**Background**
Small surgeries, clinics and repair workshops need a bright light that can be rolled to the work and aimed with one hand. Ceiling and wall lamps do not reach every couch or bench. We want a mains gooseneck floor lamp on a rolling stand. It is trade equipment, about 3,000 a year.

**Goals**
- Working position: the far edge of the head at least 600 mm from the column, with the whole light opening 1.5 m or more above the floor.
- The head tilts through at least 90 degrees, and the lamp swivels all the way round.
- It stays where it is left, with no knobs to tighten. In the working position, 10 to 30 N at the head moves it up or down.
- The outside of the head can be touched in use.
- Works cost, without bulb: 110 US dollars or less.

**Constraints**
- The stand turns and rolls within an 800 mm circle, wheels included.
- Head no more than 280 mm across, so that it does not block the view.
- Total mass 15 kg or less.
- It does not tip on a 10 degree slope in any pose. With the wheels blocked in the working position, it withstands 20 N pushed towards the head at 1 m height.
- A 30 N load on the head's edge breaks nothing, though the lamp may move.
- Users will lift the whole lamp by its arm. It must not come apart.
- Without its stand, the lamp fits customers' brackets for the standard 12.7 mm (1/2 in) lamp pin, 50 mm deep.
- Takes an E26 bulb, A19 shape, 120 V, up to 100 W. Outlets are NEMA 5-15, up to 2.4 m away.
- Dry indoor rooms, hard floors, frequent wiping. Exposed metal is earthed. UL 153 applies.

## Design

**What the lamp has to carry**

1. **Three load cases.** I allow about 0.83 kg for head and pivot and 0.78 kg for the flexible part of the arm.
   - Working position: 0.83 kg at 0.485 m and 0.78 kg at 0.12 m load the arm's root with 4.9 N m, or about 5.3 N m about the pole.
   - Arm out level: 0.83 kg at 0.765 m and 0.78 kg at 0.33 m give 8.8 N m, or about 9.2 N m about the pole.
   - A hand on the shade's edge: 30 N × 0.70 m + 5.3 N m = 26 N m in pole and pin. The arm normally gives way before this builds up.

**Keeping a tall lamp upright**

2. **Five legs, castors on a 305 mm radius.** With the castors trailing inwards, the tipping line lies at 305 × cos 36° − 19 = 228 mm. Four legs would need a 349 mm radius for the same line, and with 51 mm of castor swing they would fill the whole 800 mm circle. Five need 712 mm and leave shorter legs to trip over.

3. **8 kg of iron under the hub.** At 13.1 kg, the push that tips the lamp at 1 m is 129 N × 0.228 m − 5.3 N m, about 24 N. With 5 kg of iron it falls to 17 N, which fails. With none, the lamp falls over on a slope of about 4 degrees with the arm level.

4. **A moulded star with a rough casting hidden below.** An all-iron star would be one piece fewer, but it has a large visible surface to dress and paint and five castor sockets to bore. The cost aim decides for glass-filled nylon (PA6-GF30), which leaves the mould with colour and sockets finished. The iron fills the hollow legs with five lugs, so it stays low without dragging on the floor.

5. **A tapered steel adapter between pole and nylon.** Its 1 degree taper is 0.08 mm oversize on the diameter, so the bolt draws it in 0.04 / tan 1° = 2.3 mm before the flange seats. Its end stops 3 mm above the ballast, so the M10 bolt always clamps the hub. At 20 N m the bolt pulls about 10 kN, at most 18 MPa on the hub's 565 mm² lower ring.

**Swivelling on a standard pin**

6. **The customers' 12.7 mm pin is also our swivel.** It turns in a brass bushing of 12.8 mm bore, pressed into a 22 × 1.5 mm steel tube. The 26 N m case gives about 84 MPa in the tube, at the set screw's hole in the reamed end.

7. **One set screw retains and brakes.** Its steel body reaches 1.15 mm into a groove in the pin, so the stand hangs on when the lamp is lifted. Its nylon tip rubs on the groove's floor. There is no swivel stop.

8. **The cord leaves the pin above its shoulder**, slanting out at 35 degrees. The shank stays solid, so it can also enter a bracket.

**An arm that stays put**

9. **A bought 20 mm gooseneck, 1,000 mm long, with the lowest 350 mm rigid.** Wound over its whole length, it would carry 0.83 kg at 1.115 m and 1.2 kg at 0.5 m: 15 N m. With 650 mm wound it needs 8.8 N m, and I specify 10.6 ± 0.4 N m. The price is less reach downwards.

10. **A separate friction pivot for the head.** Tilting by the gooseneck alone would use 466 mm of it for 105 degrees at a 254 mm bend radius. The pivot squeezes an acetal ring between two zinc halves. Four disc springs in series hold 540 N: 540 N × 12.2 mm × 0.27 friction = 1.8 N m, against about 0.5 N m from the head's weight. The springs keep that force nearly steady as the ring settles. A cap nut locks the screw to the head's half, so tilting cannot loosen it.

**A 100 W bulb in a head that people touch**

11. **Two shells with air between.** A white reflector hangs on 8 mm standoffs inside the shade, with 4.4 mm of air at the narrowest place. Air rises through the 4 mm ring round the lampholder and leaves by six slots of 42 × 4 mm, about 990 mm² in all.

12. **Shade 253 mm over its rolled rim.** That stays inside 280 mm and leaves room for the reflector round the bulb. The bulb's tip stands 45 mm inside the mouth.

13. **Earth does not rely on the friction joint.** The cord's earth core ends on the arm's pivot half. A flexible lead crosses the pivot to a stud in the socket housing. Standoffs and toothed washers carry earth on to the reflector. The shade has no toothed washer, so its coating is masked under the standoffs. A nickel-plated steel spring under the mounting pin carries earth to the stand. Pressed from 10.5 to 8 mm, it pushes with 2.5 mm × 2.9 N/mm, about 7 N, and the lamp's 20 N keep the pin's shoulder down.

**Making 3,000 a year**

- Star base: injection moulded, even 3.5 mm walls, thinner ribs, draft. The gate lies in a pocket under the adapter's flange.
- Pivot halves: zinc die castings, hollow for the wires, with drilled and tapped holes. Rivets are cast on the head's half.
- Ballast: sand-cast iron, drafted, one drilled hole.
- Adapter, plug, bushing, pin, pivot screw: turned from bar.
- Pole: stock tube, sawn, reamed, cross-drilled, coated after welding.
- Shade and reflector: spun from aluminium, which needs a mandrel and no press tools.
- Socket housing: drawn from 1 mm soft aluminium, then pierced, with four tabs turned in.
- Friction ring: moulded.
- Bought: castors, gooseneck, lampholder, 5 m cord with plug, cord grip and guard, sleeves, springs, fasteners, bulb.

**Order of assembly**

1. Weld the plug into the pole, coat it, press in the bushing.
2. Push the castors into the base. Press in the adapter, stand the pole in it and bolt the ballast on from below.
3. Press clinch nuts and earth stud into the socket housing, and rivet on its pivot half.
4. Screw the arm's pivot half to the gooseneck. Pass the cord through the loose pin, close the grip on it, draw it up the gooseneck and screw on the pin. Both threads get thread lock.
5. Fit the earth terminal, close the pivot on its ring, set the friction, lock the cap nut.
6. Wire the lampholder outside the housing, then draw it in and clamp it.
7. Fit shade, standoffs and reflector. Test earth, polarity and droop.
8. Drop the earth spring into the bushing and the lamp on to it, fit the set screw with thread lock, then the bulb. Test earth again, from the plug to the stand.

**Check against the brief**

- Working position: met. Far edge 700 mm out, lowest edge of the opening about 1.66 m up.
- Tilt: met, 105 degrees between stops. Swivel: met, but a cord wound taut round the pole tows the stand.
- Staying put: to be tested. The 10.6 ± 0.4 N m is a purchase condition, at the least only 1.16 times the level load, so a sample must be tried level before ordering.
- Force to move: to be tested. At 0.53 m, (10.6 − 4.9) N m takes 11 N down, and (10.6 + 4.9) N m takes 29 N up, with the hand keeping the head from tilting. Out level, a light touch lowers the head. For 10 N down and 30 N up the arm may hold only 5.3 + 4.9 = 10.2 to 15.9 − 4.9 = 11 N m, so its scatter has to be tested. The socket housing is aluminium for this reason: with a steel one, 0.12 kg heavier, the arm would have to hold at least 5.3 + 5.4 = 10.7 and at most 15.9 − 5.4 = 10.5 N m, which no arm can.
- Touchable outside: to be tested.
- Circle: met, 712 mm. Head: met, 253 mm. Mass: met, about 13.1 kg (ballast 7.9, gooseneck 1.1, adapter 0.8, pole 0.7, castors 0.45, the rest 2.15).
- Slope: met. With the arm level it tips only beyond 20 degrees. The castors have no brakes, so it will roll, and the instructions keep it to level floors. Whether that is enough is still to be asked of the buyer. Brakes that held it at 10 degrees would resist 129 N × sin 10° = 22 N, but with the arm level 20 N at 1 m tips it, so a taut cord would tip the stand before dragging it.
- Push: met, 24 N in the working position. It drops to 20 N with the arm level.
- 30 N on the edge: to be tested. The friction ring is estimated to yield at 39 N of lasting load, a factor of 1.3 where I would like 1.5, so a broader ring has to be worked out. The cast rivets in the housing's soft aluminium have to be tested too.
- Lifting by the arm: to be tested. The set screw carries about 113 N, of which 7 N come from the earth spring. Backed out by 1.15 / 0.8 = 1.4 turns it would hold the stand by its nylon tip alone, so thread lock secures it.
- Bracket pin: 12.7 × 48 mm, met for brackets up to 23 mm across at the top. On wider ones the cord's rubber guard rests on the rim. We don't yet know how wide the customers' brackets are; if they are wider, the cord must leave the pin higher up. In our own bushing the press fit is expected to leave about 0.07 mm of the 0.1 mm play.
- Bulb: missed at 100 W. The A19 fits, with 9.5 mm round its neck at the reflector. At 100 W the cap is estimated at 130 to 145 °C against the phenolic holder's 150 °C, so I advise 60 W and the temperature test decides. For the 100 W asked, a porcelain lampholder must replace the phenolic one; its size and switch have to be checked. At 2.4 against 1.4 g/cm³ its body weighs about 0.04 kg more. Unless that is saved elsewhere in the head, the arm may hold only 10.4 to 10.8 N m.
- Cord: met. About 3.7 m of its 5 m lie outside the lamp and 1 m of that hangs behind the pole, so it reaches about 2.7 m along the floor. That leaves 0.3 m to rise to an outlet 2.4 m away. A 4 m cord would reach only 1.7 m.
- Hard floors: missed. The castors' wheels are hard nylon, the kind for carpet. Soft-tread wheels of the same size must replace them.
- Wiping: to be tested. Nothing is sealed, so the cloth may be damp but not wet.
- Earthing and UL 153: to be tested. Without the spring under the turning pin, the stand would be earthed only through the metal contact of the swivel. Blackening is kept off the pin's end and the bushing's floor. Paint is kept off the pole's reamed seat and the faces where the plug meets the adapter and the bolt's washer meets the ballast, or the stand would stay unearthed.
- Cost: not costed, so it must be added up against the 110 dollars before release. The moulded base, rough iron, spun shells and bought arm serve it; the earth spring and the 5 m cord add to it, and so will a porcelain lampholder.

You will not yet find the porcelain lampholder, the soft-tread castors or the broader friction ring in the model that follows. They must be chosen and fitted, and all the tests above passed, before we release the lamp for production.

design.py (build123d, millimetres) builds the pieces and their assembly, and ends with product, the parts list, where each made piece names the folder of its shop programs. Its other words: bodies: what moves as one, the first standing still; joins: how the copies of a body hold; joints: a tree, each at 0 in the pose drawn; holds_by: the pair that keeps a setting, or hand, or load; stops: copies that meet at the end of a range; rolls: how it runs on the floor; cables: drawn only; order: each copy with the way it comes from, and how far; show: about six seconds of the product at work; along: threaded on before the wire is fixed; flexes: a piece that bends as the hinge; yearly: how many are made in a year; spec: the ratings, loads, sizes and flows of such a product. Part 1 of 2:

FILE: design.py
"""Gooseneck examination lamp on a five-castor stand, 120 V, E26."""
from math import asin, cos, degrees, radians, sin, tan

from build123d import *


# Castors
LEGS = 5
CASTOR_R = 305  # from the pole to a stem
CASTOR_H, CASTOR_W, TRAIL = 61, 48, 19
WHEEL_D, WHEEL_W = 50, 16.5
STEM_D, STEM_L = 11, 22  # standard chair castor stem 11 x 22
CASTOR_YAW = -30

# Star base; heights from the floor
BASE_YAW = 26
LEG_Z, TIP_Z, ROOT_Z, HUB_Z = 65, 102, 115, 125  # underside; top at tip, root and hub
TIP_R, ROOT_R, VALLEY_R = 17.5, 23, 12  # half widths of a leg, and the blend between two
CROWN_R, FLARE_R = 31, 90  # the hub's flat top flares into the legs
LEG_EDGE, LEG_DRAFT = 10, 1.5
WALL, RIB, RIB_DRAFT = 3.5, 1.8, 0.6
RIB_Z, HUB_RIB_R, RIB_FROM, RIB_PITCH, ZIGZAGS = 75, 48, 139, 40, 4
HUB_BORE, HUB_TAPER = 50, 1  # chair base hub
GATE_R, GATE_POCKET_W, GATE_POCKET_H, GATE_POCKET_DRAFT = 27.5, 6, 0.6, 10  # the gate lies in a pocket under the flange, below its seat
GATE_DRILL, DRILL_POINT = 5.5, 118  # the sprue's stub is drilled away down to the pocket's floor

# Ballast
BALLAST_H, BALLAST_R, BALLAST_FOOT_R, BALLAST_W = 30, 138, 100, 44  # 8 kg
KEY_R, KEY_L, KEY_W, KEY_H = 93, 82, 28, 40  # lugs that fill the legs
BOLT_D, BOLT_L, BOLT_HOLE = 10, 70, 11

# Pole
STAND_H = 1029
POLE_D, POLE_WALL = 22, 1.5
FLANGE_D, FLANGE_H = 62, 4
ADAPTER_SOCKET, ADAPTER_BORE = 44, 22.3
HUB_TIGHT = 0.08  # on the diameter: the taper wedges in the hub as the flange seats
ADAPTER_L = HUB_Z - LEG_Z - 3  # it ends clear of the ballast, so the bolt always clamps the hub
PLUG_D, PLUG_HEAD_D, PLUG_L, PLUG_HEAD_H = 18.6, 21.6, 28, 8
BUSH_L, BUSH_LIP, BUSH_LIP_D, BUSH_BORE = 59, 2, 21.6, 12.8
EARTH_SPRING_D, EARTH_SPRING_WIRE, EARTH_SPRING_H = 10.5, 1, 8  # pressed between the pin's end and the bushing's floor, it earths the stand
SEAT_D, SEAT_L = 19.5, 61  # the pole is reamed for the bushing
BUSH_D, BUSH_WAIST, BUSH_LAND = SEAT_D + 0.03, 19.3, 7  # a light press fit, on a land at each end

# Mounting pin; z runs up from its shoulder
PIN_D, PIN_L = 12.7, 48  # standard 1/2 in lamp mounting pin
PIN_HEAD_D, PIN_HEAD_H = 21, 28
GROOVE_D, GROOVE_W, GROOVE_Z = 8, 5.4, -36  # the set screw in it keeps the lamp on its stand and brakes the swivel
SET_D, SET_PITCH, SET_L, SET_HOLE, SET_TIP_D, SET_TIP_L = 5, 0.8, 8, 5.3, 2.4, 1.2  # behind the pole
SPIGOT_D, SPIGOT_PITCH, SPIGOT_L, RELIEF_D, RELIEF_W = 16, 1, 13, 14.6, 2  # M16 x 1 lamp thread
PIN_TOP = PIN_HEAD_H + SPIGOT_L
CORD_D, CORE_D = 6.2, 2
CORD_WAY, CORD_SLANT, CORD_Z, CORD_PAST = 9, 35, 25, 1.5  # the cord leaves down the back on a bend of R 25; its two bores cross at CORD_Z
GUARD_FROM, GUARD_L = 2, 35  # lines the slanting bore and eases the cord out of it
GRIP_D, GRIP_BORE, GRIP_CONE, GRIP_L = 12, 5.8, 8, 11  # a pull on the cord wedges the grip tighter in its cone

# Gooseneck
ARM_YAW = 26
ARM_D = 20  # over its sleeve
ARM_BORE = 11
ARM_RUN = [(23, 0), (120, 6), (207, 0), (178, 0), (315, 71), (120, 9), (37, 0)]  # length and turn of each stretch
RIGID, TUBE_D, TUBE_WALL = 3, 18, 1.5  # under the sleeve the first three stretches are plain steel tube
BOW = 4  # the stretch that a hand mostly bends
FERRULE_D, FERRULE_L = 21.5, 22
FERRULE_FLOOR, FERRULE_BORE = 2, 8.5
NIPPLE_D, NIPPLE_PITCH, NIPPLE_L = 13, 1, 13  # M13 x 1 lamp thread of the ferrule
NIPPLE_TAPPED, TAIL_DRILLED = 15, 17.5
NIPPLE_DRILL = NIPPLE_D - NIPPLE_PITCH

# Head pivot; each half's z runs outward from the middle of the friction ring
CUP_R, CUP_H, CUP_GAP = 15, 14, 0.5
CUP_MID = (CUP_GAP + CUP_H) / 2  # the parting line
ROOM_R, ROOM_H, BOSS_R = 11, 11, 5.5
DRAFT_OUT, DRAFT_IN = 1.5, 2.5
RING_D, RING_BORE, RING_H = 26.6, 22.4, 3.4
TAIL_Y, TAIL_L, TAIL_R, NOSE_R = 10, 63, 11, 7
WIRE_BORE = 6.6
FOOT_L, FOOT_T, STALK_D, WEB = 27, 3, 12, 4
SWEEP_R = 26.5  # the tail is cut back where the foot passes
RIVET_D, RIVET_X, RIVET_HEAD_D, RIVET_HEAD_H = 4, 9.5, 6, 1.5  # cast-on rivets
RIVET_HOLE = 4.2  # its play takes up the scatter of the pitch in casting and housing
COLLAR_D = 9.6  # guards the wires from the sheet's edge
SLEEVE_D, SLEEVE_BORE, SLEEVE_L = 6.6, 5.6, 15  # wedged in the tapered wire bore of each half, it still lets three cores slide through
SLEEVE_IN_TAIL, SLEEVE_IN_FOOT = 6, 10  # from the pivot; their mouths stand clear of the cast edges
JACKET_END = SLEEVE_IN_TAIL + SLEEVE_L
HEAD_TILT = 47  # between the arm's end and the head's axis
TILT_RANGE = [-35, 70]
LUG_SPAN, LUG_H, STOP_SPAN = 34, 2.5, 26
SCREW_D, SCREW_L, SCREW_THREAD, SCREW_HOLE = 6, 39, 23, 6.2
DISC_D, DISC_H, DISC_EDGE = 21, 4, 2  # the pivot screw's head
KEY_AF, KEY_DEPTH, KEY_PILOT, KEY_DRILLED = 4.05, 2.5, 4, 3.3  # its socket for a 4 mm key, by which the friction is set
WASHER_D, WASHER_H = 18, 1.6
SPRINGS, SPRING_H = 4, 0.82  # in series, each 1.0 free and 0.7 flat: 0.72 of 1.2 mm used, and 540 N make the joint slip at 1.8 N m
BOND_AT, BOND_R, BOND_Z, BOND_ROOM, BOND_TAPPED, BOND_DRILLED = 265, 7.9, 5, 6.4, 6, 7  # earth screw on a bare pad in the arm's half

# Head; z runs from the mouth to the switch
SHEET = 1
MOUTH_R, BELL_ARC, BEAD_R = 124, 290, 1.75
DECK_Z, DECK_R = 132, 40  # the shade's flat top, on which the housing stands
DECK_HOLE = 46
HOUSING_Z, HOUSING_R, HOUSING_TOP_R, HOUSING_EDGE = 226, 39, 33, 4
HOUSING_T = 1
TAB_W, TAB_END_R, TAB_BEND, TAB_RELIEF, CLINCH_D = 14, 24, 2, 1.5, 4.2  # tabs, turned in at the housing's mouth, to which the shade is screwed
VENTS, VENT_W, VENT_L, VENT_PITCH, VENT_Z = 3, 4, 42, 11, 164
PIVOT_R, PIVOT_Z = 59, 155
REFLECTOR_T, REFLECTOR_R, REFLECTOR_RIM_Z, REFLECTOR_TOP_R = 0.8, 109, 22, 37
POSTS, POST_R, POST_L = 4, 30, 8  # standoffs: their studs clamp the shade to the tabs, and they carry the reflector
POST_ANGLES = [k * 360 / POSTS for k in range(POSTS)]
REFLECTOR_Z = DECK_Z - SHEET - POST_L
M3, M3_HOLE, M3_WASHER_H, TERMINAL_T = 3, 3.4, 0.4, 0.75
EARTH_R, EARTH_AT, STUD_L = 20, 35, 6  # earth stud in the housing's top
HOLDER_D, HOLDER_L, BRACKET_H, CONTACT_Z = 38, 97, 44, -72  # from the holder's seat; its E26 socket covers the cap, and the bulb's neck stands clear below the housing
SWITCH_BUSH, SWITCH_PITCH, SWITCH_HOLE = 9.5, 0.94, 9.8  # 3/8-27 switch bush
PEG_D, PEG_Y, PEG_HOLE = 3, 10.5, 3.2  # two pegs on the bracket keep the holder from turning
HEAT_SLEEVE_D, HEAT_SLEEVE_BORE, LOOP_R, LOOP_H = 3.2, 2.6, 6, 5  # woven glass on the live and neutral cores, from the pivot to the terminals
SPINDLE_D, SPINDLE_H = 5, 22
E26_D, E26_PITCH = 26.2, 3.63  # E26 lamp cap

UP = (Align.CENTER, Align.CENTER, Align.MIN)
DOWN = (Align.CENTER, Align.CENTER, Align.MAX)
POLE_Z = HUB_Z - ADAPTER_SOCKET  # the adapter's floor
POLE_L = STAND_H - BUSH_LIP - POLE_Z - PLUG_HEAD_H
LUG_AT = 270 + HEAD_TILT + sum(TILT_RANGE) / 2  # the stops lie opposite the wires


def polar(r, angle):
    return r * cos(radians(angle)), r * sin(radians(angle))


def slope(angle):
    return tan(radians(angle))


def turned(*outline):
    """A solid of revolution about z, from (radius, z) corners."""
    with BuildPart() as body:
        with BuildSketch(Plane.XZ):
            with BuildLine():
                Polyline(*outline, close=True)
            make_face()
        revolve(axis=Axis.Z)
    return body.part


def washer(outside, bore, height):
    return turned((bore / 2, 0), (outside / 2, 0), (outside / 2, height), (bore / 2, height))


def hexagon(flats, bore, height):
    with BuildPart() as nut:
        with BuildSketch():
            RegularPolygon(flats / 2, 6, major_radius=False)
            if bore:
                Circle(bore / 2, mode=Mode.SUBTRACT)
        extrude(amount=height)
    return nut.part


def sector(inner, outer, start, span):
    with BuildSketch() as shape:
        with BuildLine():
            a, b = CenterArc((0, 0), inner, start, span), CenterArc((0, 0), outer, start, span)
            Line(a @ 0, b @ 0)
            Line(a @ 1, b @ 1)
        make_face()
    return shape.sketch


# ---------------------------------------------------------------- stand


def star(inset):
    """The body of the five legs, drawn in by inset."""
    lean = degrees(asin((ROOT_R - TIP_R) / CASTOR_R))
    valley = (ROOT_R - inset) / sin(radians(180 / LEGS + lean))
    dx, dy = polar(TIP_R - inset, 90 - lean)
    reach = CASTOR_R + TIP_R + 2
    with BuildPart() as body:
        with BuildSketch(Plane.XY.offset(LEG_Z)) as plan:
            with BuildLine(mode=Mode.PRIVATE) as leg:
                tip = ThreePointArc((CASTOR_R + dx, -dy), (CASTOR_R + TIP_R - inset, 0), (CASTOR_R + dx, dy))
                Polyline(tip @ 1, polar(valley, 180 / LEGS), (0, 0), polar(valley, -180 / LEGS), tip @ 0)
            with PolarLocations(0, LEGS):
                add(Face(leg.wire()))
            fillet(plan.vertices().sort_by_distance((0, 0, 0))[:LEGS], VALLEY_R + inset)
        extrude(amount=HUB_Z, taper=LEG_DRAFT)
        with BuildSketch(Plane.XZ):
            with BuildLine():
                top = Line((reach, TIP_Z - inset), (FLARE_R, ROOT_Z - inset))
                flare = TangentArc(top @ 1, (CROWN_R, HUB_Z - inset), tangent=top % 1)
                Polyline(flare @ 1, (0, HUB_Z - inset), (0, 0), (reach, 0), top @ 0)
            make_face()
        revolve(axis=Axis.Z, mode=Mode.INTERSECT)
        top_faces = [f for f in body.faces() if f.normal_at().Z > 0.5]
        side_faces = [f for f in body.faces() if abs(f.normal_at().Z) < 0.5]
        rim = {e for f in top_faces for e in f.edges()} & {e for f in side_faces for e in f.edges()}
        fillet(rim, LEG_EDGE - inset)
    return body.part


def hub_radius(z):
    return HUB_BORE / 2 - (HUB_Z - z) * slope(HUB_TAPER)


def castor_socket():
    r, high = STEM_D / 2 + 3, TIP_Z - CASTOR_H - 2
    return Pos(0, 0, CASTOR_H) * turned((0, 0), (r, 0), (r + high * slope(RIB_DRAFT), high), (0, high))


def base_ribs():
    """Hub tube and ribs, which hang from the top wall."""
    high = HUB_Z - RIB_Z
    root = RIB + 2 * high * slope(RIB_DRAFT)
    stations = [RIB_FROM + (k + 0.5) * RIB_PITCH for k in range(ZIGZAGS)]
    zigzag = [(RIB_FROM, 0), *[(x, (-1) ** k * (ROOT_R - (ROOT_R - TIP_R) * x / CASTOR_R)) for k, x in enumerate(stations)]]
    hub = [(polar(HUB_BORE / 2, angle), polar(HUB_RIB_R, angle)) for angle in (0, 180 / LEGS)]
    ties = [*[((x, -ROOT_R), (x, ROOT_R)) for x in (HUB_RIB_R, RIB_FROM, CASTOR_R)], ((CASTOR_R, 0), (CASTOR_R + TIP_R, 0))]
    with BuildPart() as leg:
        for a, b in [*zip(zigzag, zigzag[1:]), *hub, *ties]:
            run = Vector(b) - Vector(a)
            with BuildSketch(Plane((*a, RIB_Z), x_dir=(-run.Y, run.X, 0), z_dir=run)):
                Polygon((-RIB / 2, 0), (RIB / 2, 0), (root / 2, high), (-root / 2, high), align=None)
            extrude(amount=run.length)
    with BuildPart() as ribs:
        add(turned((0, LEG_Z), (hub_radius(LEG_Z) + WALL, LEG_Z), (hub_radius(HUB_Z) + WALL, HUB_Z), (0, HUB_Z)))
        with PolarLocations(0, LEGS):
            add(leg.part)
    return ribs.part


def base_moulding():
    stem, deep = STEM_D / 2, TIP_Z - WALL - CASTOR_H
    with BuildPart() as base:
        add(star(0))
        add(star(WALL) - base_ribs(), mode=Mode.SUBTRACT)
        with PolarLocations(CASTOR_R, LEGS):
            add(castor_socket())
        with Locations((0, 0, CASTOR_H)), PolarLocations(CASTOR_R, LEGS):
            add(turned((0, 0), (stem, 0), (stem, STEM_L + 1), (stem - 0.3, deep), (0, deep)), mode=Mode.SUBTRACT)
        add(turned((0, LEG_Z), (hub_radius(LEG_Z), LEG_Z), (hub_radius(HUB_Z), HUB_Z), (0, HUB_Z)), mode=Mode.SUBTRACT)
        with BuildSketch(Plane.XY.offset(HUB_Z)):  # gate pocket, open to the bore
            SlotCenterPoint((HUB_BORE / 2, 0), (GATE_R, 0), GATE_POCKET_W)
        extrude(amount=-GATE_POCKET_H, taper=GATE_POCKET_DRAFT, mode=Mode.SUBTRACT)
    return base.part


def make_star_base():
    r = GATE_DRILL / 2
    with BuildPart() as base:
        add(base_moulding())
        with Locations((GATE_R, 0, HUB_Z - GATE_POCKET_H)):
            Cone(0, r, r / slope(DRILL_POINT / 2), align=DOWN, mode=Mode.SUBTRACT)
    return base.part


def ballast_casting():
    """Its top, which bears on the base, is z = 0."""
    with BuildPart() as casting:
        with BuildSketch() as plan:
            with PolarLocations(BALLAST_R / 2, LEGS):
                Rectangle(BALLAST_R, BALLAST_W)
            fillet(plan.vertices(), 8)
        extrude(amount=-BALLAST_H, taper=3)
        add(turned((0, 0), (BALLAST_R + 9, 0), (BALLAST_FOOT_R, -BALLAST_H), (0, -BALLAST_H)), mode=Mode.INTERSECT)
        with BuildSketch():
            with PolarLocations(KEY_R, LEGS):
                RectangleRounded(KEY_L, KEY_W, 8)
        extrude(amount=KEY_H, taper=2)
        top = casting.faces().filter_by(Plane.XY).group_by(Axis.Z)[1][0]
        fillet(casting.edges().group_by(Axis.Z)[-1] + top.inner_wires().edges(), 2.5)
    return casting.part


def make_ballast():
    with BuildPart() as ballast:
        add(ballast_casting())
        Hole(BOLT_HOLE / 2)
    return ballast.part


def adapter_radius(z):
    return hub_radius(HUB_Z + z) + HUB_TIGHT / 2


def make_hub_adapter():
    floor, bore, flange = -ADAPTER_SOCKET, ADAPTER_BORE / 2, FLANGE_D / 2
    return turned((BOLT_HOLE / 2, -ADAPTER_L), (adapter_radius(-ADAPTER_L) - 1, -ADAPTER_L), (adapter_radius(1 - ADAPTER_L), 1 - ADAPTER_L),
                  (adapter_radius(0), 0), (flange, 0), (flange, FLANGE_H - 1.5), (flange - 1.5, FLANGE_H),
                  (bore + 0.5, FLANGE_H), (bore, FLANGE_H - 0.5), (bore, floor), (BOLT_HOLE / 2, floor))


SET_SCREW = Location((0, GROOVE_D / 2, GROOVE_Z), (-90, 0, 0))  # its tip, from the pin's shoulder


def make_pole():
    with BuildPart() as pole:
        add(washer(POLE_D, POLE_D - 2 * POLE_WALL, POLE_L))
        with Locations((0, 0, POLE_L)):
            Hole(SEAT_D / 2, SEAT_L)
        with Locations(Pos(0, 0, POLE_L + BUSH_LIP) * SET_SCREW):
            Cylinder(SET_HOLE / 2, POLE_D, align=UP, mode=Mode.SUBTRACT)
    return pole.part


def make_pole_plug():
    head, spigot = PLUG_HEAD_D / 2, PLUG_D / 2
    return turned((BOLT_D / 2, 0), (head - 1, 0), (head, 1), (head, PLUG_HEAD_H - 1), (head - 1, PLUG_HEAD_H), (spigot, PLUG_HEAD_H),
                  (spigot, PLUG_L - 1), (spigot - 1, PLUG_L), (BOLT_D / 2, PLUG_L))


def bushing_seat():
    """The outside from the end up to the lip: lead-in, land, waist and land."""
    end, seat, waist = BUSH_LIP - BUSH_L, BUSH_D / 2, BUSH_WAIST / 2
    low = end + 2 + BUSH_LAND
    return [(seat - 0.6, end), (seat, end + 2), (seat, low), (waist, low + 1), (waist, -BUSH_LAND - 1), (seat, -BUSH_LAND), (seat, 0)]


def make_top_bushing():
    bore, lip, room = BUSH_BORE / 2, BUSH_LIP_D / 2, EARTH_SPRING_D / 2 + 0.25
    pin_end = BUSH_LIP - PIN_L
    floor = pin_end - EARTH_SPRING_H
    with BuildPart() as bushing:
        add(turned((0, BUSH_LIP - BUSH_L), *bushing_seat(), (lip, 0), (lip, BUSH_LIP - 0.4), (lip - 0.4, BUSH_LIP), (bore + 0.6, BUSH_LIP), (bore, BUSH_LIP - 0.6),
                   (bore, pin_end - 2), (room, pin_end - 2), (room, floor), (0, floor)))
        with Locations(Pos(0, 0, BUSH_LIP) * SET_SCREW):
            Cylinder(SET_D / 2, POLE_D, align=UP, mode=Mode.SUBTRACT)
    return bushing.part


# ---------------------------------------------------------------- arm

CORD_EXIT = Location((0, 0, CORD_Z), (CORD_SLANT - 180, 0, 0))  # z runs down and out along the slanting bore


def make_mounting_pin():
    shank, head, spigot, bore = PIN_D / 2, PIN_HEAD_D / 2, SPIGOT_D / 2, CORD_WAY / 2
    with BuildPart() as pin:
        add(turned((0, -PIN_L), (shank - 1, -PIN_L), (shank, 1 - PIN_L), (shank, 0), (head, 0), (head, PIN_HEAD_H - 0.5), (head - 0.5, PIN_HEAD_H),
                   (spigot, PIN_HEAD_H), (spigot, PIN_TOP - 0.7), (spigot - 0.7, PIN_TOP), (GRIP_D / 2, PIN_TOP), (bore, PIN_TOP - GRIP_CONE),
                   (bore, CORD_Z - CORD_PAST), (0, CORD_Z - CORD_PAST)))
        add(Pos(0, 0, GROOVE_Z - GROOVE_W / 2) * washer(PIN_HEAD_D, GROOVE_D, GROOVE_W), mode=Mode.SUBTRACT)
        add(Pos(0, 0, PIN_HEAD_H) * washer(PIN_HEAD_D, RELIEF_D, RELIEF_W), mode=Mode.SUBTRACT)
        with Locations(CORD_EXIT * Pos(0, 0, -CORD_PAST)):
            Cylinder(bore, GUARD_L, align=UP, mode=Mode.SUBTRACT)
    return pin.part


def along_arm(parts=1):
    """Places along the gooseneck, z along it, with each stretch divided into parts."""
    places = [Location()]
    for length, turn in ARM_RUN:
        radius = length / radians(turn) if turn else 0
        for _ in range(parts):
            step = Pos(-radius, 0, 0) * Rot(0, -turn / parts, 0) * Pos(radius, 0, 0) if turn else Pos(0, 0, length / parts)
            places.append(places[-1] * step)
    return places


def arm_tube(first, last, outside, bore):
    """A tube along the arm's stretches from first to before last, between the end fittings."""
    places = along_arm(2)
    places[0], places[-1] = Pos(0, 0, FERRULE_L), places[-1] * Pos(0, 0, -FERRULE_FLOOR)
    with BuildPart() as tube:
        with BuildLine():
            for k in range(first, last):
                start, middle, end = (place.position for place in places[2 * k:2 * k + 3])
                ThreePointArc(start, middle, end) if ARM_RUN[k][1] else Line(start, end)
        with BuildSketch(places[2 * first]):
            Circle(outside / 2)
            Circle(bore / 2, mode=Mode.SUBTRACT)
        sweep()
    return tube.part

def make_gooseneck_arm():
    """The wound length and the sleeve, which runs on down over the rigid tube."""
    with BuildPart() as arm:  # its round and wedge wires lie under the smooth sleeve
        add(arm_tube(0, RIGID, ARM_D, TUBE_D + 0.2))
        add(arm_tube(RIGID, len(ARM_RUN), ARM_D, ARM_BORE))
    return arm.part


def ferrule_outside():
    r = FERRULE_D / 2
    return [(r - 0.5, 0), (r, 0.5), (r, 6), (r - 0.25, 12), (r - 0.25, FERRULE_L)]


def make_gooseneck_tube():
    """The rigid foot: a tapped collar, whose floor presses the cord grip home, the tube, and a funnel on which the windings are crimped."""
    inside, bore, floor = TUBE_D / 2 - TUBE_WALL, FERRULE_BORE / 2, SPIGOT_L + GRIP_L - GRIP_CONE
    with BuildPart() as tube:
        add(turned((SPIGOT_D / 2, 0), *ferrule_outside(), (inside, FERRULE_L), (bore, floor + 2), (bore, floor + 0.5), (bore + 0.5, floor), (SPIGOT_D / 2, floor)))
        add(arm_tube(0, RIGID, TUBE_D, 2 * inside))
        with Locations(along_arm()[RIGID]):
            add(turned((inside + 0.5, -12), (inside + 0.5, 0), (ARM_BORE / 2, 0), (ARM_BORE / 2, 15), (bore + 0.8, 15), (bore, 13), (bore, 0)))
    return tube.part


def make_gooseneck_ferrule():
    bore, nipple = FERRULE_BORE / 2, NIPPLE_D / 2
    return turned((bore, 0.6 - NIPPLE_L), (bore + 0.6, -NIPPLE_L), (nipple - 0.8, -NIPPLE_L), (nipple, 0.8 - NIPPLE_L), (nipple, 0), *ferrule_outside(),
                  (ARM_D / 2, FERRULE_L), (ARM_D / 2, FERRULE_FLOOR), (ARM_BORE / 2, FERRULE_FLOOR), (bore, 0))


def drafted(outline, thickness):
    """An outline of a pivot half, drafted both ways from the parting."""
    with BuildPart() as body:
        with BuildSketch(Plane.XY.offset(CUP_MID)):
            Polygon(*outline, align=None)
        extrude(amount=thickness / 2, both=True, taper=DRAFT_OUT)
        fillet(body.edges().group_by(Axis.Z)[0] + body.edges().group_by(Axis.Z)[-1], 1)
    return body.part

def cup():
    rim = CUP_R - (CUP_H - CUP_MID) * slope(DRAFT_OUT)
    with BuildPart() as body:
        add(turned((0, CUP_GAP), (rim, CUP_GAP), (CUP_R, CUP_MID), (rim, CUP_H), (0, CUP_H)))
        fillet(body.edges().group_by(Axis.Z)[-1], 2)
    return body.part


def cup_room(*ribs):
    """The ring's recess and the room for the wires round the screw's boss, crossed by ribs (start angle, span, height of their face)."""
    seat = RING_H / 2
    lean = (ROOM_H - seat) * slope(DRAFT_IN)
    with BuildPart() as room:
        add(turned((0, -CUP_H), (SWEEP_R + CUP_H, -CUP_H), (SWEEP_R, CUP_GAP), (RING_D / 2 + 0.2, CUP_GAP), (RING_D / 2 + 0.15, seat), (ROOM_R, seat),
                   (ROOM_R - lean, ROOM_H), (BOSS_R, ROOM_H), (BOSS_R - lean, CUP_GAP), (0, CUP_GAP)), rotation=(0, 0, 225))
        for start, span, z in ribs:
            with BuildSketch(Plane.XY.offset(ROOM_H)):
                add(sector(BOSS_R - 1.5, ROOM_R + 1, start, span))
            extrude(amount=z - ROOM_H, taper=DRAFT_IN, mode=Mode.SUBTRACT)
        add(turned((ROOM_R - 0.2, CUP_GAP), (RING_D / 2, CUP_GAP), (RING_D / 2, seat), (ROOM_R - 0.1, seat)))  # the ring passes the ribs
        fillet(room.edges().group_by(Axis.Z)[-1], 0.8)
    return room.part


TAIL = Location(Plane((0, TAIL_Y, CUP_MID), x_dir=(0, 1, 0), z_dir=(1, 0, 0)))
BOND_PAD = Location((*polar(BOND_R, BOND_AT), BOND_Z), (180, 0, 115 - BOND_AT))  # x runs along the terminal, round the boss


def tail_core():
    """The wire passage, as cast, along the tail."""
    return TAIL * turned((0, 2), (WIRE_BORE / 2 - 0.3, 2), (WIRE_BORE / 2 + 0.2, JACKET_END), (NIPPLE_DRILL / 2 - 0.8, 32), (NIPPLE_DRILL / 2 - 0.2, TAIL_L), (0, TAIL_L))


def cored_hole(diameter):
    """Two tapered pins that meet at the parting leave stock for the drill."""
    return turned((0, 0), (diameter / 2 - 0.3, 0), (diameter / 2 - 0.65, CUP_MID), (diameter / 2 - 0.3, CUP_H), (0, CUP_H))


def arm_half_casting():
    with BuildPart() as tail:
        with BuildSketch(Plane.XZ):
            with BuildLine():
                barrel = Line((TAIL_R, TAIL_L), (TAIL_R, 36))
                neck = TangentArc(barrel @ 1, (NOSE_R, 3), tangent=(0, -1))
                nose = TangentArc(neck @ 1, (0, -2.5), tangent=neck % 1)
                Polyline(nose @ 1, (0, TAIL_L), barrel @ 0)
            make_face()
        revolve(axis=Axis.Z)
        chamfer(tail.faces().sort_by(Axis.Z)[-1].edges(), 0.6)
    with BuildPart() as half:
        add([cup(), TAIL * tail.part, drafted([(0, 0), polar(CUP_R - 0.5, -55), (32, 3), (32, TAIL_Y), (0, TAIL_Y)], WEB)])
        with Locations((0, 0, CUP_H)):  # seat of the washer
            Cone(DISC_D / 2 + 0.5, DISC_D / 2 + 2, 4, align=UP, mode=Mode.SUBTRACT)
        add([cup_room((LUG_AT - LUG_SPAN / 2 - 5, LUG_SPAN + 10, CUP_GAP), (BOND_AT - 22, 44, BOND_Z)), tail_core(), cored_hole(SCREW_HOLE)], mode=Mode.SUBTRACT)
        with Locations(BOND_PAD):
            Cone(BOND_ROOM / 2, BOND_ROOM / 2 + BOND_Z * slope(DRAFT_IN), BOND_Z, align=UP, mode=Mode.SUBTRACT)
        with BuildSketch(Plane.XY.offset(CUP_GAP)):  # stop lug
            add(sector(BOSS_R + 0.3, ROOM_R - 0.5, LUG_AT - LUG_SPAN / 2, LUG_SPAN))
        extrude(amount=-CUP_GAP - LUG_H, taper=DRAFT_IN)
    return half.part


def make_pivot_arm_half():
    with BuildPart() as half:
        add(arm_half_casting())
        Hole(SCREW_HOLE / 2)
        with Locations(TAIL * Pos(0, 0, TAIL_L)):
            Hole(NIPPLE_D / 2, NIPPLE_TAPPED)
            Hole(NIPPLE_DRILL / 2, TAIL_DRILLED)
        with Locations(BOND_PAD):
            Hole(M3 / 2, BOND_TAPPED)
            Hole((M3 - 0.5) / 2, BOND_DRILLED)
    return half.part


HEAD_IN_HALF = Location(Plane((-PIVOT_Z, -PIVOT_R, CUP_MID), x_dir=(0, 1, 0), z_dir=(1, 0, 0)))
FOOT = Location(Plane((0, 0, CUP_MID), x_dir=(1, 0, 0), z_dir=(0, -1, 0)))  # z runs from the pivot into the housing


def housing_radius(z):
    return HOUSING_R - (HOUSING_R - HOUSING_TOP_R) * (z - DECK_Z) / (HOUSING_Z - DECK_Z)


def housing_cone(inset):
    return HEAD_IN_HALF * Rot(0, 0, 180) * turned((0, DECK_Z), (HOUSING_R - inset, DECK_Z), (HOUSING_TOP_R - inset, HOUSING_Z), (0, HOUSING_Z))


def foot_depth(x):
    return PIVOT_R - housing_radius(PIVOT_Z + x)


def foot_core():
    return FOOT * turned((0, 9), (WIRE_BORE / 2 - 0.3, 9), (WIRE_BORE / 2 + 0.1, foot_depth(0) + 3), (0, foot_depth(0) + 3))


def head_half_casting():
    """Without its two rivets."""
    x, deep = FOOT_L / 2, foot_depth(0)
    back = [(end, FOOT_T - foot_depth(end)) for end in (x, -x)]
    swing = (TILT_RANGE[1] - TILT_RANGE[0] + LUG_SPAN) / 2 - degrees((ROOM_H + CUP_GAP) * slope(DRAFT_IN) / ROOM_R)
    stops = [(90 + swing, STOP_SPAN, CUP_GAP), (90 - swing - STOP_SPAN, STOP_SPAN, CUP_GAP)]
    with BuildPart() as half:
        add([cup(), drafted([*back, (-x, -deep - 4), (x, -deep - 4)], CUP_H - CUP_GAP)])
        add(drafted([(x - 0.5, 0), (0.5 - x, 0), (0.5 - x, -deep), (x - 0.5, -deep)], WEB))
        with Locations(FOOT):
            Cylinder(STALK_D / 2, deep, align=UP)
        add(housing_cone(0), mode=Mode.SUBTRACT)
        with Locations(FOOT * Pos(0, 0, deep - 1)):
            Cone(COLLAR_D / 2, COLLAR_D / 2 - 0.2, 4, align=UP)
        add([cup_room(*stops), foot_core(), cored_hole(SCREW_D - 1)], mode=Mode.SUBTRACT)
    return half.part


def make_pivot_head_half():
    with BuildPart() as heads:
        with Locations(FOOT), Locations(*[(x, 0, foot_depth(x) - 1) for x in (-RIVET_X, RIVET_X)]):
            Cylinder(RIVET_HEAD_D / 2, 1 + HOUSING_T + RIVET_HEAD_H, align=UP)
        add(housing_cone(HOUSING_T + 0.01), mode=Mode.INTERSECT)
    with BuildPart() as half:
        add(head_half_casting())
        with Locations(FOOT), Locations(*[(x, 0, foot_depth(x) - 1) for x in (-RIVET_X, RIVET_X)]):
            Cylinder(RIVET_D / 2, 2 + HOUSING_T, align=UP)
        add(heads.part)
        Hole(SCREW_D / 2)
    return half.part


def make_friction_ring():
    return washer(RING_D, RING_BORE, RING_H)


def make_pivot_screw():
    r = SCREW_D / 2
    with BuildPart() as screw:
        add(turned((0, -SCREW_L), (r - 0.7, -SCREW_L), (r, 0.7 - SCREW_L), (r, 0), (DISC_D / 2, 0), (DISC_D / 2, DISC_H), (0, DISC_H)))
        fillet(screw.faces().sort_by(Axis.Z)[-1].edges(), DISC_EDGE)
        with Locations((0, 0, DISC_H - KEY_DEPTH)):
            add(hexagon(KEY_AF, 0, KEY_DEPTH), mode=Mode.SUBTRACT)
        with Locations((0, 0, DISC_H)):  # room for the broach's chips
            Hole(KEY_PILOT / 2, KEY_DRILLED)
    return screw.part


# ---------------------------------------------------------------- head


def spun_wall(inside, thickness):
    """The sheet that lies on a mandrel's line, which is drawn from the axis outward."""
    with BuildPart() as wall:
        with BuildSketch(Plane.XZ):
            make_face(inside.offset_2d(thickness, side=Side.LEFT).edges())
        revolve(axis=Axis.Z)
    return wall.part


def bell_line(hole_r, top_z, corners, rim, arc, curl):
    """The inside of a spun bell: flat top, rounded corners, one long arc and a rolled rim."""
    with BuildLine() as line:
        Polyline((hole_r, top_z), *corners)
        bell = RadiusArc(corners[-1], rim, arc)
        fillet([v for v in line.vertices() if any((Vector(v) - Vector(c)).length < 0.01 for c in corners)], 2)
        JernArc(rim, bell % 1, *curl)
    return line.wire()


def shade_line():
    deck = DECK_Z - SHEET
    return bell_line(DECK_HOLE / 2, deck, [(DECK_R, deck)], (MOUTH_R - SHEET, BEAD_R), BELL_ARC, (BEAD_R, 160))


def reflector_line():
    top = REFLECTOR_Z - REFLECTOR_T
    return bell_line(DECK_HOLE / 2, top, [(REFLECTOR_TOP_R, top)], (REFLECTOR_R, REFLECTOR_RIM_Z), BELL_ARC, (3, 60))


def make_shade():
    with BuildPart() as shade:
        add(spun_wall(shade_line(), SHEET))
        with Locations((0, 0, DECK_Z)), PolarLocations(POST_R, POSTS):
            Hole(M3_HOLE / 2, 2 * SHEET)
    return shade.part


def make_reflector():
    with BuildPart() as reflector:
        add(spun_wall(reflector_line(), REFLECTOR_T))
        with Locations((0, 0, REFLECTOR_Z)), PolarLocations(POST_R, POSTS):
            Hole(M3_HOLE / 2, 2 * SHEET)
    return reflector.part


def housing_body(inset, mouth=DECK_Z):
    top = HOUSING_Z - inset
    with BuildPart() as body:
        add(turned((0, mouth), (housing_radius(mouth) - inset, mouth), (housing_radius(top) - inset, top), (0, top)))
        fillet(body.edges().group_by(Axis.Z)[-1], HOUSING_EDGE - inset)
    return body.part


def tab_places(low, width=TAB_W):
    """Blocks across the housing's wall at each tab, from low up to the start of the bend."""
    with BuildPart() as blocks:
        with Locations((0, 0, low)), PolarLocations(TAB_END_R, POSTS):
            Box(HOUSING_R, width, DECK_Z + TAB_BEND - low, align=(Align.MIN, Align.CENTER, Align.MIN))
    return blocks.part


PIVOT_HOLES = [(PIVOT_Z, COLLAR_D + 0.2), (PIVOT_Z - RIVET_X, RIVET_HOLE), (PIVOT_Z + RIVET_X, RIVET_HOLE)]
TOP_HOLES = [((0, 0), SWITCH_HOLE), ((0, PEG_Y), PEG_HOLE), ((0, -PEG_Y), PEG_HOLE), (polar(EARTH_R, EARTH_AT), M3)]


def pierced_cup(tabs):
    """The drawn housing with its holes, and with the given tabs in place of the rim."""
    with BuildPart() as cup:
        add(housing_body(0))
        add([housing_body(HOUSING_T), tab_places(DECK_Z, TAB_W + 2 * TAB_RELIEF)], mode=Mode.SUBTRACT)
        add(tabs)
        for spot, diameter in TOP_HOLES:
            with Locations((*spot, HOUSING_Z)):
                Hole(diameter / 2, 2 * HOUSING_T)
        with BuildSketch(Plane.XZ):  # vents
            with Locations((0, VENT_Z)), GridLocations(VENT_PITCH, 0, VENTS, 1):
                SlotOverall(VENT_L, VENT_W, rotation=90)
        extrude(amount=2 * HOUSING_R, both=True, mode=Mode.SUBTRACT)
        with BuildSketch(Plane.YZ):
            for z, diameter in PIVOT_HOLES:
                with Locations((0, z)):
                    Circle(diameter / 2)
        extrude(amount=2 * HOUSING_R, mode=Mode.SUBTRACT)
    return cup.part


def make_socket_housing():
    with BuildPart() as tabs:
        add(housing_body(0))
        fillet(tabs.edges().group_by(Axis.Z)[0], TAB_BEND - 0.2)
        room = housing_body(HOUSING_T, DECK_Z + HOUSING_T)
        add(room.fillet(TAB_BEND - 0.2 - HOUSING_T, room.edges().group_by(Axis.Z)[0]), mode=Mode.SUBTRACT)
        with Locations((0, 0, DECK_Z)), PolarLocations(POST_R, POSTS):
            Cylinder(CLINCH_D / 2, HOUSING_T, align=UP, mode=Mode.SUBTRACT)
        add(tab_places(DECK_Z), mode=Mode.INTERSECT)
    return pierced_cup(tabs.part)


# ---------------------------------------------------------------- bought parts

AXLE = Location((TRAIL, 0, WHEEL_D / 2 - CASTOR_H), (90, 0, 0))


def make_castor_stem():
    r = STEM_D / 2
    return turned((0, -24), (4, -24), (4, -1.5), (8.2, -1.5), (8.2, 0), (r, 0), (r, 14.5), (r - 0.5, 15.5), (r, 16.5), (r, STEM_L - 1), (r - 1, STEM_L), (0, STEM_L))


def make_castor_hood():
    web = CASTOR_W - 2 * WHEEL_W - 0.6
    with BuildPart() as hood:
        with BuildSketch(AXLE):
            Circle(WHEEL_D / 2 + 3)
            Rectangle(2 * WHEEL_D, WHEEL_D, align=(Align.CENTER, Align.MAX), mode=Mode.SUBTRACT)
        extrude(amount=CASTOR_W / 2 - 4, both=True)
        fillet(hood.edges().filter_by(GeomType.CIRCLE), 1.5)
        with Locations((0, 0, -1.5)):
            Cylinder(12, CASTOR_H - WHEEL_D / 2 - 1.5, align=DOWN)
        with Locations(AXLE):
            Cylinder(WHEEL_D * 0.3, web)
            with Locations((0, 0, web / 2 + WHEEL_W), (0, 0, -web / 2 - WHEEL_W)):
                Cylinder(WHEEL_D / 2 + 1, 2 * WHEEL_W, mode=Mode.SUBTRACT)
            Cylinder(3, CASTOR_W - 8)
        Hole(4.1, 24.2)
    return hood.part


def make_castor_wheel():
    r, face = WHEEL_D / 2, CASTOR_W / 2
    with BuildPart() as wheel:
        add(turned((3.1, face - WHEEL_W), (r, face - WHEEL_W), (r, face - 2.5), (12, face - 1), (11, face + 0.5), (0, face + 0.5), (0, face - 3.9), (3.1, face - 3.9)))
        fillet(wheel.edges().filter_by(GeomType.CIRCLE).group_by(SortBy.RADIUS)[-1], 2)
    return wheel.part


def make_base_bolt():
    with BuildPart() as bolt:
        add(hexagon(16, 0, 6.4))
        Cylinder(BOLT_D / 2, BOLT_L, align=DOWN)
    return bolt.part


def make_cap_nut():  # on the far side of the pivot
    with BuildPart() as nut:
        add(hexagon(10, 0, 4.8))
        Cylinder(4.75, 7.25, align=UP)
        with Locations((0, 0, 7.25)):
            Sphere(4.75)
        Cylinder(SCREW_D / 2, 7.2, align=UP, mode=Mode.SUBTRACT)
    return nut.part


def make_disc_spring():
    return turned((6.25, 0), (6.25, 0.7), (3.1, SPRING_H), (3.1, SPRING_H - 0.7))


def make_set_screw():
    with BuildPart() as screw:
        with Locations((0, 0, SET_TIP_L)):
            Cylinder(SET_D / 2, SET_L - SET_TIP_L, align=UP)
        chamfer(screw.edges().filter_by(GeomType.CIRCLE), 0.5)
        Cylinder(SET_TIP_D / 2, 2 * SET_TIP_L, align=UP, mode=Mode.SUBTRACT)
        with Locations((0, 0, SET_L - 2)):
            add(hexagon(2.5, 0, 2), mode=Mode.SUBTRACT)
    return screw.part


def make_standoff():
    flats, stud, pitch = 5.5, 6, 0.5
    with BuildPart() as standoff:
        Cylinder(0.59 * flats, POST_L, align=UP)
        chamfer(standoff.edges().filter_by(GeomType.CIRCLE), 0.08 * flats)
        with BuildSketch():
            RegularPolygon(flats / 2, 6, major_radius=False, rotation=30)
        extrude(amount=POST_L, mode=Mode.INTERSECT)
        with Locations((0, 0, POST_L)):
            Hole(M3 / 2, stud)
        Cylinder(M3 / 2 - 0.65 * pitch, 1.5 * pitch, align=DOWN)
        with Locations((0, 0, -1.5 * pitch)):
            Cylinder(M3 / 2, stud - 1.5 * pitch, align=DOWN)
        chamfer(standoff.edges().group_by(Axis.Z)[0], 0.6 * pitch)
    return standoff.part


def make_clinch_nut():
    return turned((M3 / 2, -0.9), (CLINCH_D / 2, -0.9), (CLINCH_D / 2, 0), (3.15, 0), (3.15, 1.5), (M3 / 2, 1.5))


def make_m3_screw():
    with BuildPart() as screw:
        Cylinder(2.8, 2.4, align=UP)
        fillet(screw.edges().sort_by(Axis.Z)[-1], 1.2)
        with Locations((0, 0, 2.4)), PolarLocations(0, 2, angular_range=180):
            Box(3, 0.7, 1.4, align=DOWN, mode=Mode.SUBTRACT)
        Cylinder(M3 / 2, 6, align=DOWN)
    return screw.part


def make_earth_terminal():
    with BuildPart() as terminal:
        add(washer(5.7, 3.2, TERMINAL_T))
        with Locations((3.5, 0, 0)):
            Box(3, 2.8, TERMINAL_T, align=UP)
        with Locations(Location((4.2, 0, 1.65), (0, 90, 0))):
            add(washer(3.3, CORE_D, 5))
    return terminal.part


def make_holder_body():
    """The switch lies in its back."""
    r, shell = HOLDER_D / 2, E26_D / 2 + 0.5
    return turned((0, -BRACKET_H - 5), (SPINDLE_D / 2 + 0.05, -BRACKET_H - 5), (SPINDLE_D / 2 + 0.05, -BRACKET_H), (r, -BRACKET_H), (r, -HOLDER_L),
                  (shell, -HOLDER_L), (shell, CONTACT_Z + 1.5), (0, CONTACT_Z + 1.5))


def make_holder_bracket():
    """Two feet, two pegs and a threaded bush."""
    with BuildPart() as bracket:
        with BuildSketch(Plane.YZ):
            Polygon((0, 0), (13, 0), (13, 1.5 - BRACKET_H), (18, 1.5 - BRACKET_H), (18, -BRACKET_H), (11.5, -BRACKET_H), (11.5, -1.5), (0, -1.5), align=None)
        extrude(amount=5, both=True)
        with Locations((0, PEG_Y)):
            Cylinder(PEG_D / 2, 1.2, align=UP)
        mirror(about=Plane.XZ)
        Cylinder(SWITCH_BUSH / 2, 5, align=UP)
        Hole(SPINDLE_D / 2 + 0.05)
    return bracket.part


def make_holder_terminal():
    """An eyelet with a barrel, over which the heat sleeve is pushed."""
    barrel = HEAT_SLEEVE_BORE / 2 + 0.02
    return turned((0, 0), (2.5, 0), (2.5, 2), (barrel, 3), (barrel, 7), (CORE_D / 2, 7), (CORE_D / 2, 3), (0, 3))


def make_holder_contacts():
    """Screw shell and centre contact."""
    with BuildPart() as contacts:
        with Locations((0, 0, 2 - HOLDER_L)):
            add(washer(E26_D + 1, E26_D, 16))
        with Locations((0, 0, CONTACT_Z)):
            Cylinder(3.5, 1.5, align=UP)
    return contacts.part


def make_switch_spindle():
    with BuildPart() as spindle:
        add(turned((0, -BRACKET_H - 4), (SPINDLE_D / 2, -BRACKET_H - 4), (SPINDLE_D / 2, SPINDLE_H - 10), (3.2, SPINDLE_H - 9), (3.2, SPINDLE_H), (2.5, SPINDLE_H + 0.8), (0, SPINDLE_H + 0.8)))
        with Locations((0, 0, SPINDLE_H - 9)), PolarLocations(3.4, 12):
            Cylinder(0.5, 10, align=UP, mode=Mode.SUBTRACT)
    return spindle.part


def make_bulb_cap():
    return turned((0, 0), (4, 0), (10, -4), (E26_D / 2, -5), (E26_D / 2, -24), (0, -24))


def make_bulb_glass():  # A19
    with BuildPart() as glass:
        with BuildSketch(Plane.XZ):
            with BuildLine():
                globe = CenterArc((0, -78), 30, -90, 125)
                neck = TangentArc(globe @ 1, (E26_D / 2, -24), tangent=globe % 1)
                Polyline(neck @ 1, (0, -24), globe @ 0)
            make_face()
        revolve(axis=Axis.Z)
    return glass.part


def make_cord_grip():
    """A slit cone, drawn closed on the cord; z = 0 is the pin's top."""
    with BuildPart() as grip:
        add(turned((GRIP_BORE / 2, -GRIP_CONE), (CORD_WAY / 2, -GRIP_CONE), (GRIP_D / 2, 0), (GRIP_D / 2, GRIP_L - GRIP_CONE), (GRIP_BORE / 2, GRIP_L - GRIP_CONE)))
        Box(GRIP_D, 0.8, 2 * GRIP_L, align=(Align.MIN, Align.CENTER, Align.CENTER), mode=Mode.SUBTRACT)
    return grip.part


def core_loop():
    """A core's way from the pivot's mouth up beside the holder and down on to its terminal, where it ends at the origin."""
    with BuildLine(Plane.XZ) as loop:
        mouth = PIVOT_Z - (HOUSING_Z - HOUSING_T - BRACKET_H + 3)
        FilletPolyline((3 * LOOP_R, mouth), (2 * LOOP_R, mouth), (2 * LOOP_R, LOOP_H + LOOP_R), (0, LOOP_H + LOOP_R), (0, 0), radius=LOOP_R - 0.5)
    return loop.wire()

def make_heat_sleeve():
    path = core_loop()
    with BuildPart() as sleeve:
        with BuildSketch(Plane(path @ 0, z_dir=path % 0)):
            Circle(HEAT_SLEEVE_D / 2)
            Circle(HEAT_SLEEVE_BORE / 2, mode=Mode.SUBTRACT)
        sweep(path=path)
    return sleeve.part


def make_plug_body():
    with BuildPart() as body:
        for z, width, depth in ((0, 26, 27), (5, 26, 27), (26, 13, 11), (46, 8.5, 8.5)):
            with BuildSketch(Plane.XY.offset(z)):
                RectangleRounded(width, depth, 0.35 * depth)
        loft(ruled=True)
    return body.part


def make_plug_blades():
    """NEMA 5-15P."""
    with BuildPart() as blades:
        with Locations((-6.35, 5.2), (6.35, 5.2)):
            Box(1.5, 6.35, 17.5, align=DOWN)
        with Locations((0, -6.7)):
            Cylinder(2.4, 20.6, align=DOWN)
    return blades.part


# ---------------------------------------------------------------- where things stand

BASE = Rot(0, 0, BASE_YAW)
CASTORS = [Pos(*polar(CASTOR_R, BASE_YAW + k * 360 / LEGS), CASTOR_H) * Rot(0, 0, CASTOR_YAW) for k in range(LEGS)]
BOLT = Pos(0, 0, LEG_Z - BALLAST_H) * Rot(180, 0, 0)
PIN = Pos(0, 0, STAND_H)
ARM = PIN * Pos(0, 0, PIN_HEAD_H) * Rot(0, 0, ARM_YAW)
ARM_END = ARM * along_arm()[-1]
PIVOT = ARM_END * Location(Plane((-TAIL_Y, CUP_MID, TAIL_L), x_dir=(0, 0, -1), z_dir=(0, -1, 0)))
HEAD_HALF = PIVOT * Rot(0, 0, HEAD_TILT) * Rot(180, 0, 0)
HEAD = HEAD_HALF * HEAD_IN_HALF
HOLDER = HEAD * Pos(0, 0, HOUSING_Z - HOUSING_T)
POST_PLACES = [HEAD * Pos(*polar(POST_R, angle), DECK_Z - SHEET) * Rot(180, 0, 0) for angle in POST_ANGLES]
BOND = PIVOT * BOND_PAD
EARTH = HOLDER * Pos(*polar(EARTH_R, EARTH_AT)) * Rot(180, 0, 45)

LIVE, NEUTRAL = (HOLDER * Pos(13.5, 5 * side, -BRACKET_H) * Rot(0, 0, -10 * side) for side in (-1, 1))
SPRING_PLACES = [PIVOT * Pos(0, 0, CUP_H + WASHER_H + (k + k % 2) * SPRING_H) * Rot(180 * (k % 2), 0, 0) for k in range(SPRINGS)]
MAINS_PLUG = Pos(120, 250, 13.5) * Rot(0, 0, -30) * Rot(90, 0, 0)  # on the floor behind the hub


def at(place, x=0, y=0, z=0):
    return list((place * Pos(x, y, z)).position)


def way(place, x=0, y=0, z=1):
    return list(Vector(at(place, x, y, z)) - place.position)


def through(body, place, point, heading):
    return [body, at(place, *point), way(place, *heading)]


def copies(name, count):
    return [f"{name}-{k + 1}" for k in range(count)]


if __name__ == "__main__":
    stem, hood, wheel, spring = make_castor_stem(), make_castor_hood(), make_castor_wheel(), make_disc_spring()
    standoff, clinch_nut, m3_screw, terminal = make_standoff(), make_clinch_nut(), make_m3_screw(), make_earth_terminal()
    sleeve, heat_sleeve, m3_washer = washer(SLEEVE_D, SLEEVE_BORE, SLEEVE_L), make_heat_sleeve(), washer(6, 3.2, M3_WASHER_H)
    assembly = Compound(children=[
        BASE * make_star_base(),  # Star base-1
        *[place * stem for place in CASTORS],  # Castor stem
        *[place * hood for place in CASTORS],  # Castor hood
        *[place * AXLE * Rot(flip, 0, 0) * wheel for place in CASTORS for flip in (0, 180)],  # Castor wheel
        BASE * Pos(0, 0, LEG_Z) * make_ballast(),  # Ballast-1
        Pos(0, 0, HUB_Z) * make_hub_adapter(),  # Hub adapter-1
        Pos(0, 0, POLE_Z) * make_pole_plug(),  # Pole plug-1
        Pos(0, 0, POLE_Z + PLUG_HEAD_H) * make_pole(),  # Pole-1
        Pos(0, 0, STAND_H - BUSH_LIP) * make_top_bushing(),  # Top bushing-1
        PIN * Pos(0, 0, -PIN_L - EARTH_SPRING_H) * washer(EARTH_SPRING_D, EARTH_SPRING_D - 2 * EARTH_SPRING_WIRE, EARTH_SPRING_H),  # Earth spring-1
        BOLT * washer(20, 10.5, 2),  # Flat washer-1
        BOLT * Pos(0, 0, 2) * washer(18.1, 10.2, 2.2),  # Lock washer-1
        BOLT * Pos(0, 0, 4.2) * make_base_bolt(),  # Base bolt-1
        PIN * make_mounting_pin(),  # Mounting pin-1
        PIN * SET_SCREW * make_set_screw(),  # Set screw-1
        PIN * SET_SCREW * Cylinder(SET_TIP_D / 2, 2 * SET_TIP_L, align=UP),  # Set screw tip-1
        PIN * Pos(0, 0, PIN_TOP) * make_cord_grip(),  # Cord grip-1
        PIN * CORD_EXIT * Pos(0, 0, GUARD_FROM) * washer(CORD_WAY + 0.3, CORD_D, GUARD_L),  # Cord guard-1
        ARM * make_gooseneck_tube(),  # Gooseneck tube-1
        ARM * make_gooseneck_arm(),  # Gooseneck arm-1
        ARM_END * Rot(180, 0, 0) * make_gooseneck_ferrule(),  # Gooseneck ferrule-1
        PIVOT * make_pivot_arm_half(),  # Pivot arm half-1
        PIVOT * Pos(0, 0, -RING_H / 2) * make_friction_ring(),  # Friction ring-1
        HEAD_HALF * make_pivot_head_half(),  # Pivot head half-1
        HEAD_HALF * FOOT * Pos(0, 0, SLEEVE_IN_FOOT) * sleeve,  # Wire sleeve-1
        PIVOT * TAIL * Pos(0, 0, SLEEVE_IN_TAIL) * sleeve,  # Wire sleeve-2
        PIVOT * Pos(0, 0, CUP_H) * washer(WASHER_D, 6.4, WASHER_H),  # Pivot washer-1
        *[place * spring for place in SPRING_PLACES],  # Disc spring
        PIVOT * Pos(0, 0, CUP_H + WASHER_H + SPRINGS * SPRING_H) * make_pivot_screw(),  # Pivot screw-1
        HEAD_HALF * Pos(0, 0, CUP_H) * make_cap_nut(),  # Cap nut-1
        HEAD * make_socket_housing(),  # Socket housing-1
        HEAD * make_shade(),  # Shade-1
        HEAD * make_reflector(),  # Reflector-1
        *[place * Pos(0, 0, -SHEET - HOUSING_T) * Rot(180, 0, 0) * clinch_nut for place in POST_PLACES],  # Clinch nut
        *[place * standoff for place in POST_PLACES],  # Standoff
        *[place * Pos(0, 0, POST_L + REFLECTOR_T) * m3_washer for place in POST_PLACES],  # Reflector washer
        *[place * Pos(0, 0, POST_L + REFLECTOR_T + M3_WASHER_H) * m3_screw for place in POST_PLACES],  # Reflector screw
        EARTH * Pos(0, 0, -HOUSING_T) * Cylinder(M3 / 2, STUD_L, align=UP),  # Earth stud-1
        *[place * m3_washer for place in (EARTH, BOND)],  # Earth washer
        *[place * Pos(0, 0, M3_WASHER_H) * terminal for place in (EARTH, BOND)],  # Earth terminal
        EARTH * Pos(0, 0, M3_WASHER_H + TERMINAL_T) * hexagon(5.5, M3, 2.4),  # Earth nut-1
        BOND * Pos(0, 0, M3_WASHER_H + TERMINAL_T) * m3_screw,  # Earth screw-1
        *[place * Pos(0, 0, 3) * heat_sleeve for place in (LIVE, NEUTRAL)],  # Heat sleeve
        HOLDER * make_holder_body(),  # Lampholder body-1
        HOLDER * make_holder_bracket(),  # Lampholder bracket-1
        *[place * make_holder_terminal() for place in (LIVE, NEUTRAL)],  # Lampholder terminal
        HOLDER * make_holder_contacts(),  # Lampholder contacts-1
        HOLDER * make_switch_spindle(),  # Switch spindle-1
        HOLDER * Pos(0, 0, HOUSING_T) * washer(14, 9.7, 0.5),  # Toothed washer-1
        HOLDER * Pos(0, 0, HOUSING_T + 0.5) * hexagon(12.7, SWITCH_BUSH, 2.4),  # Holder nut-1
        HOLDER * Pos(0, 0, CONTACT_Z) * make_bulb_cap(),  # Bulb cap-1
        HOLDER * Pos(0, 0, CONTACT_Z) * make_bulb_glass(),  # Bulb glass-1
        MAINS_PLUG * make_plug_body(),  # Mains plug-1
        MAINS_PLUG * make_plug_blades(),  # Mains plug blades-1
    ])

CASTOR = "hooded chair castor, two wheels 50 mm, grip-ring stem 11 x 22, 40 kg"
# Head and wound length load the tube's top with 4.9 N m as they stand, and with 8.8 N m when they reach out level
GOOSENECK = "sleeved gooseneck 20 mm x 1000, lowest 350 rigid, M16x1 socket and M13x1 nipple, holds 10.6 N m +- 0.4"
LAMPHOLDER = "phenolic lampholder E26 with turn switch, 250 V 250 W"
BULB = "incandescent bulb A19 E26, 120 V 100 W"  # the largest asked for; it needs a porcelain lampholder, and with this phenolic one 60 W is advised
SET_SCREW_NAME = "set screw with nylon tip M5 x 8, socket 2.5"
MAINS = "NEMA mains plug 5-15P, 5 m cord SVT 18/3 105 C, 10 A"  # unfused, as such plugs are: the branch circuit's breaker protects the lamp
M3_WASHER = "toothed lock washer DIN 6798 A M3"
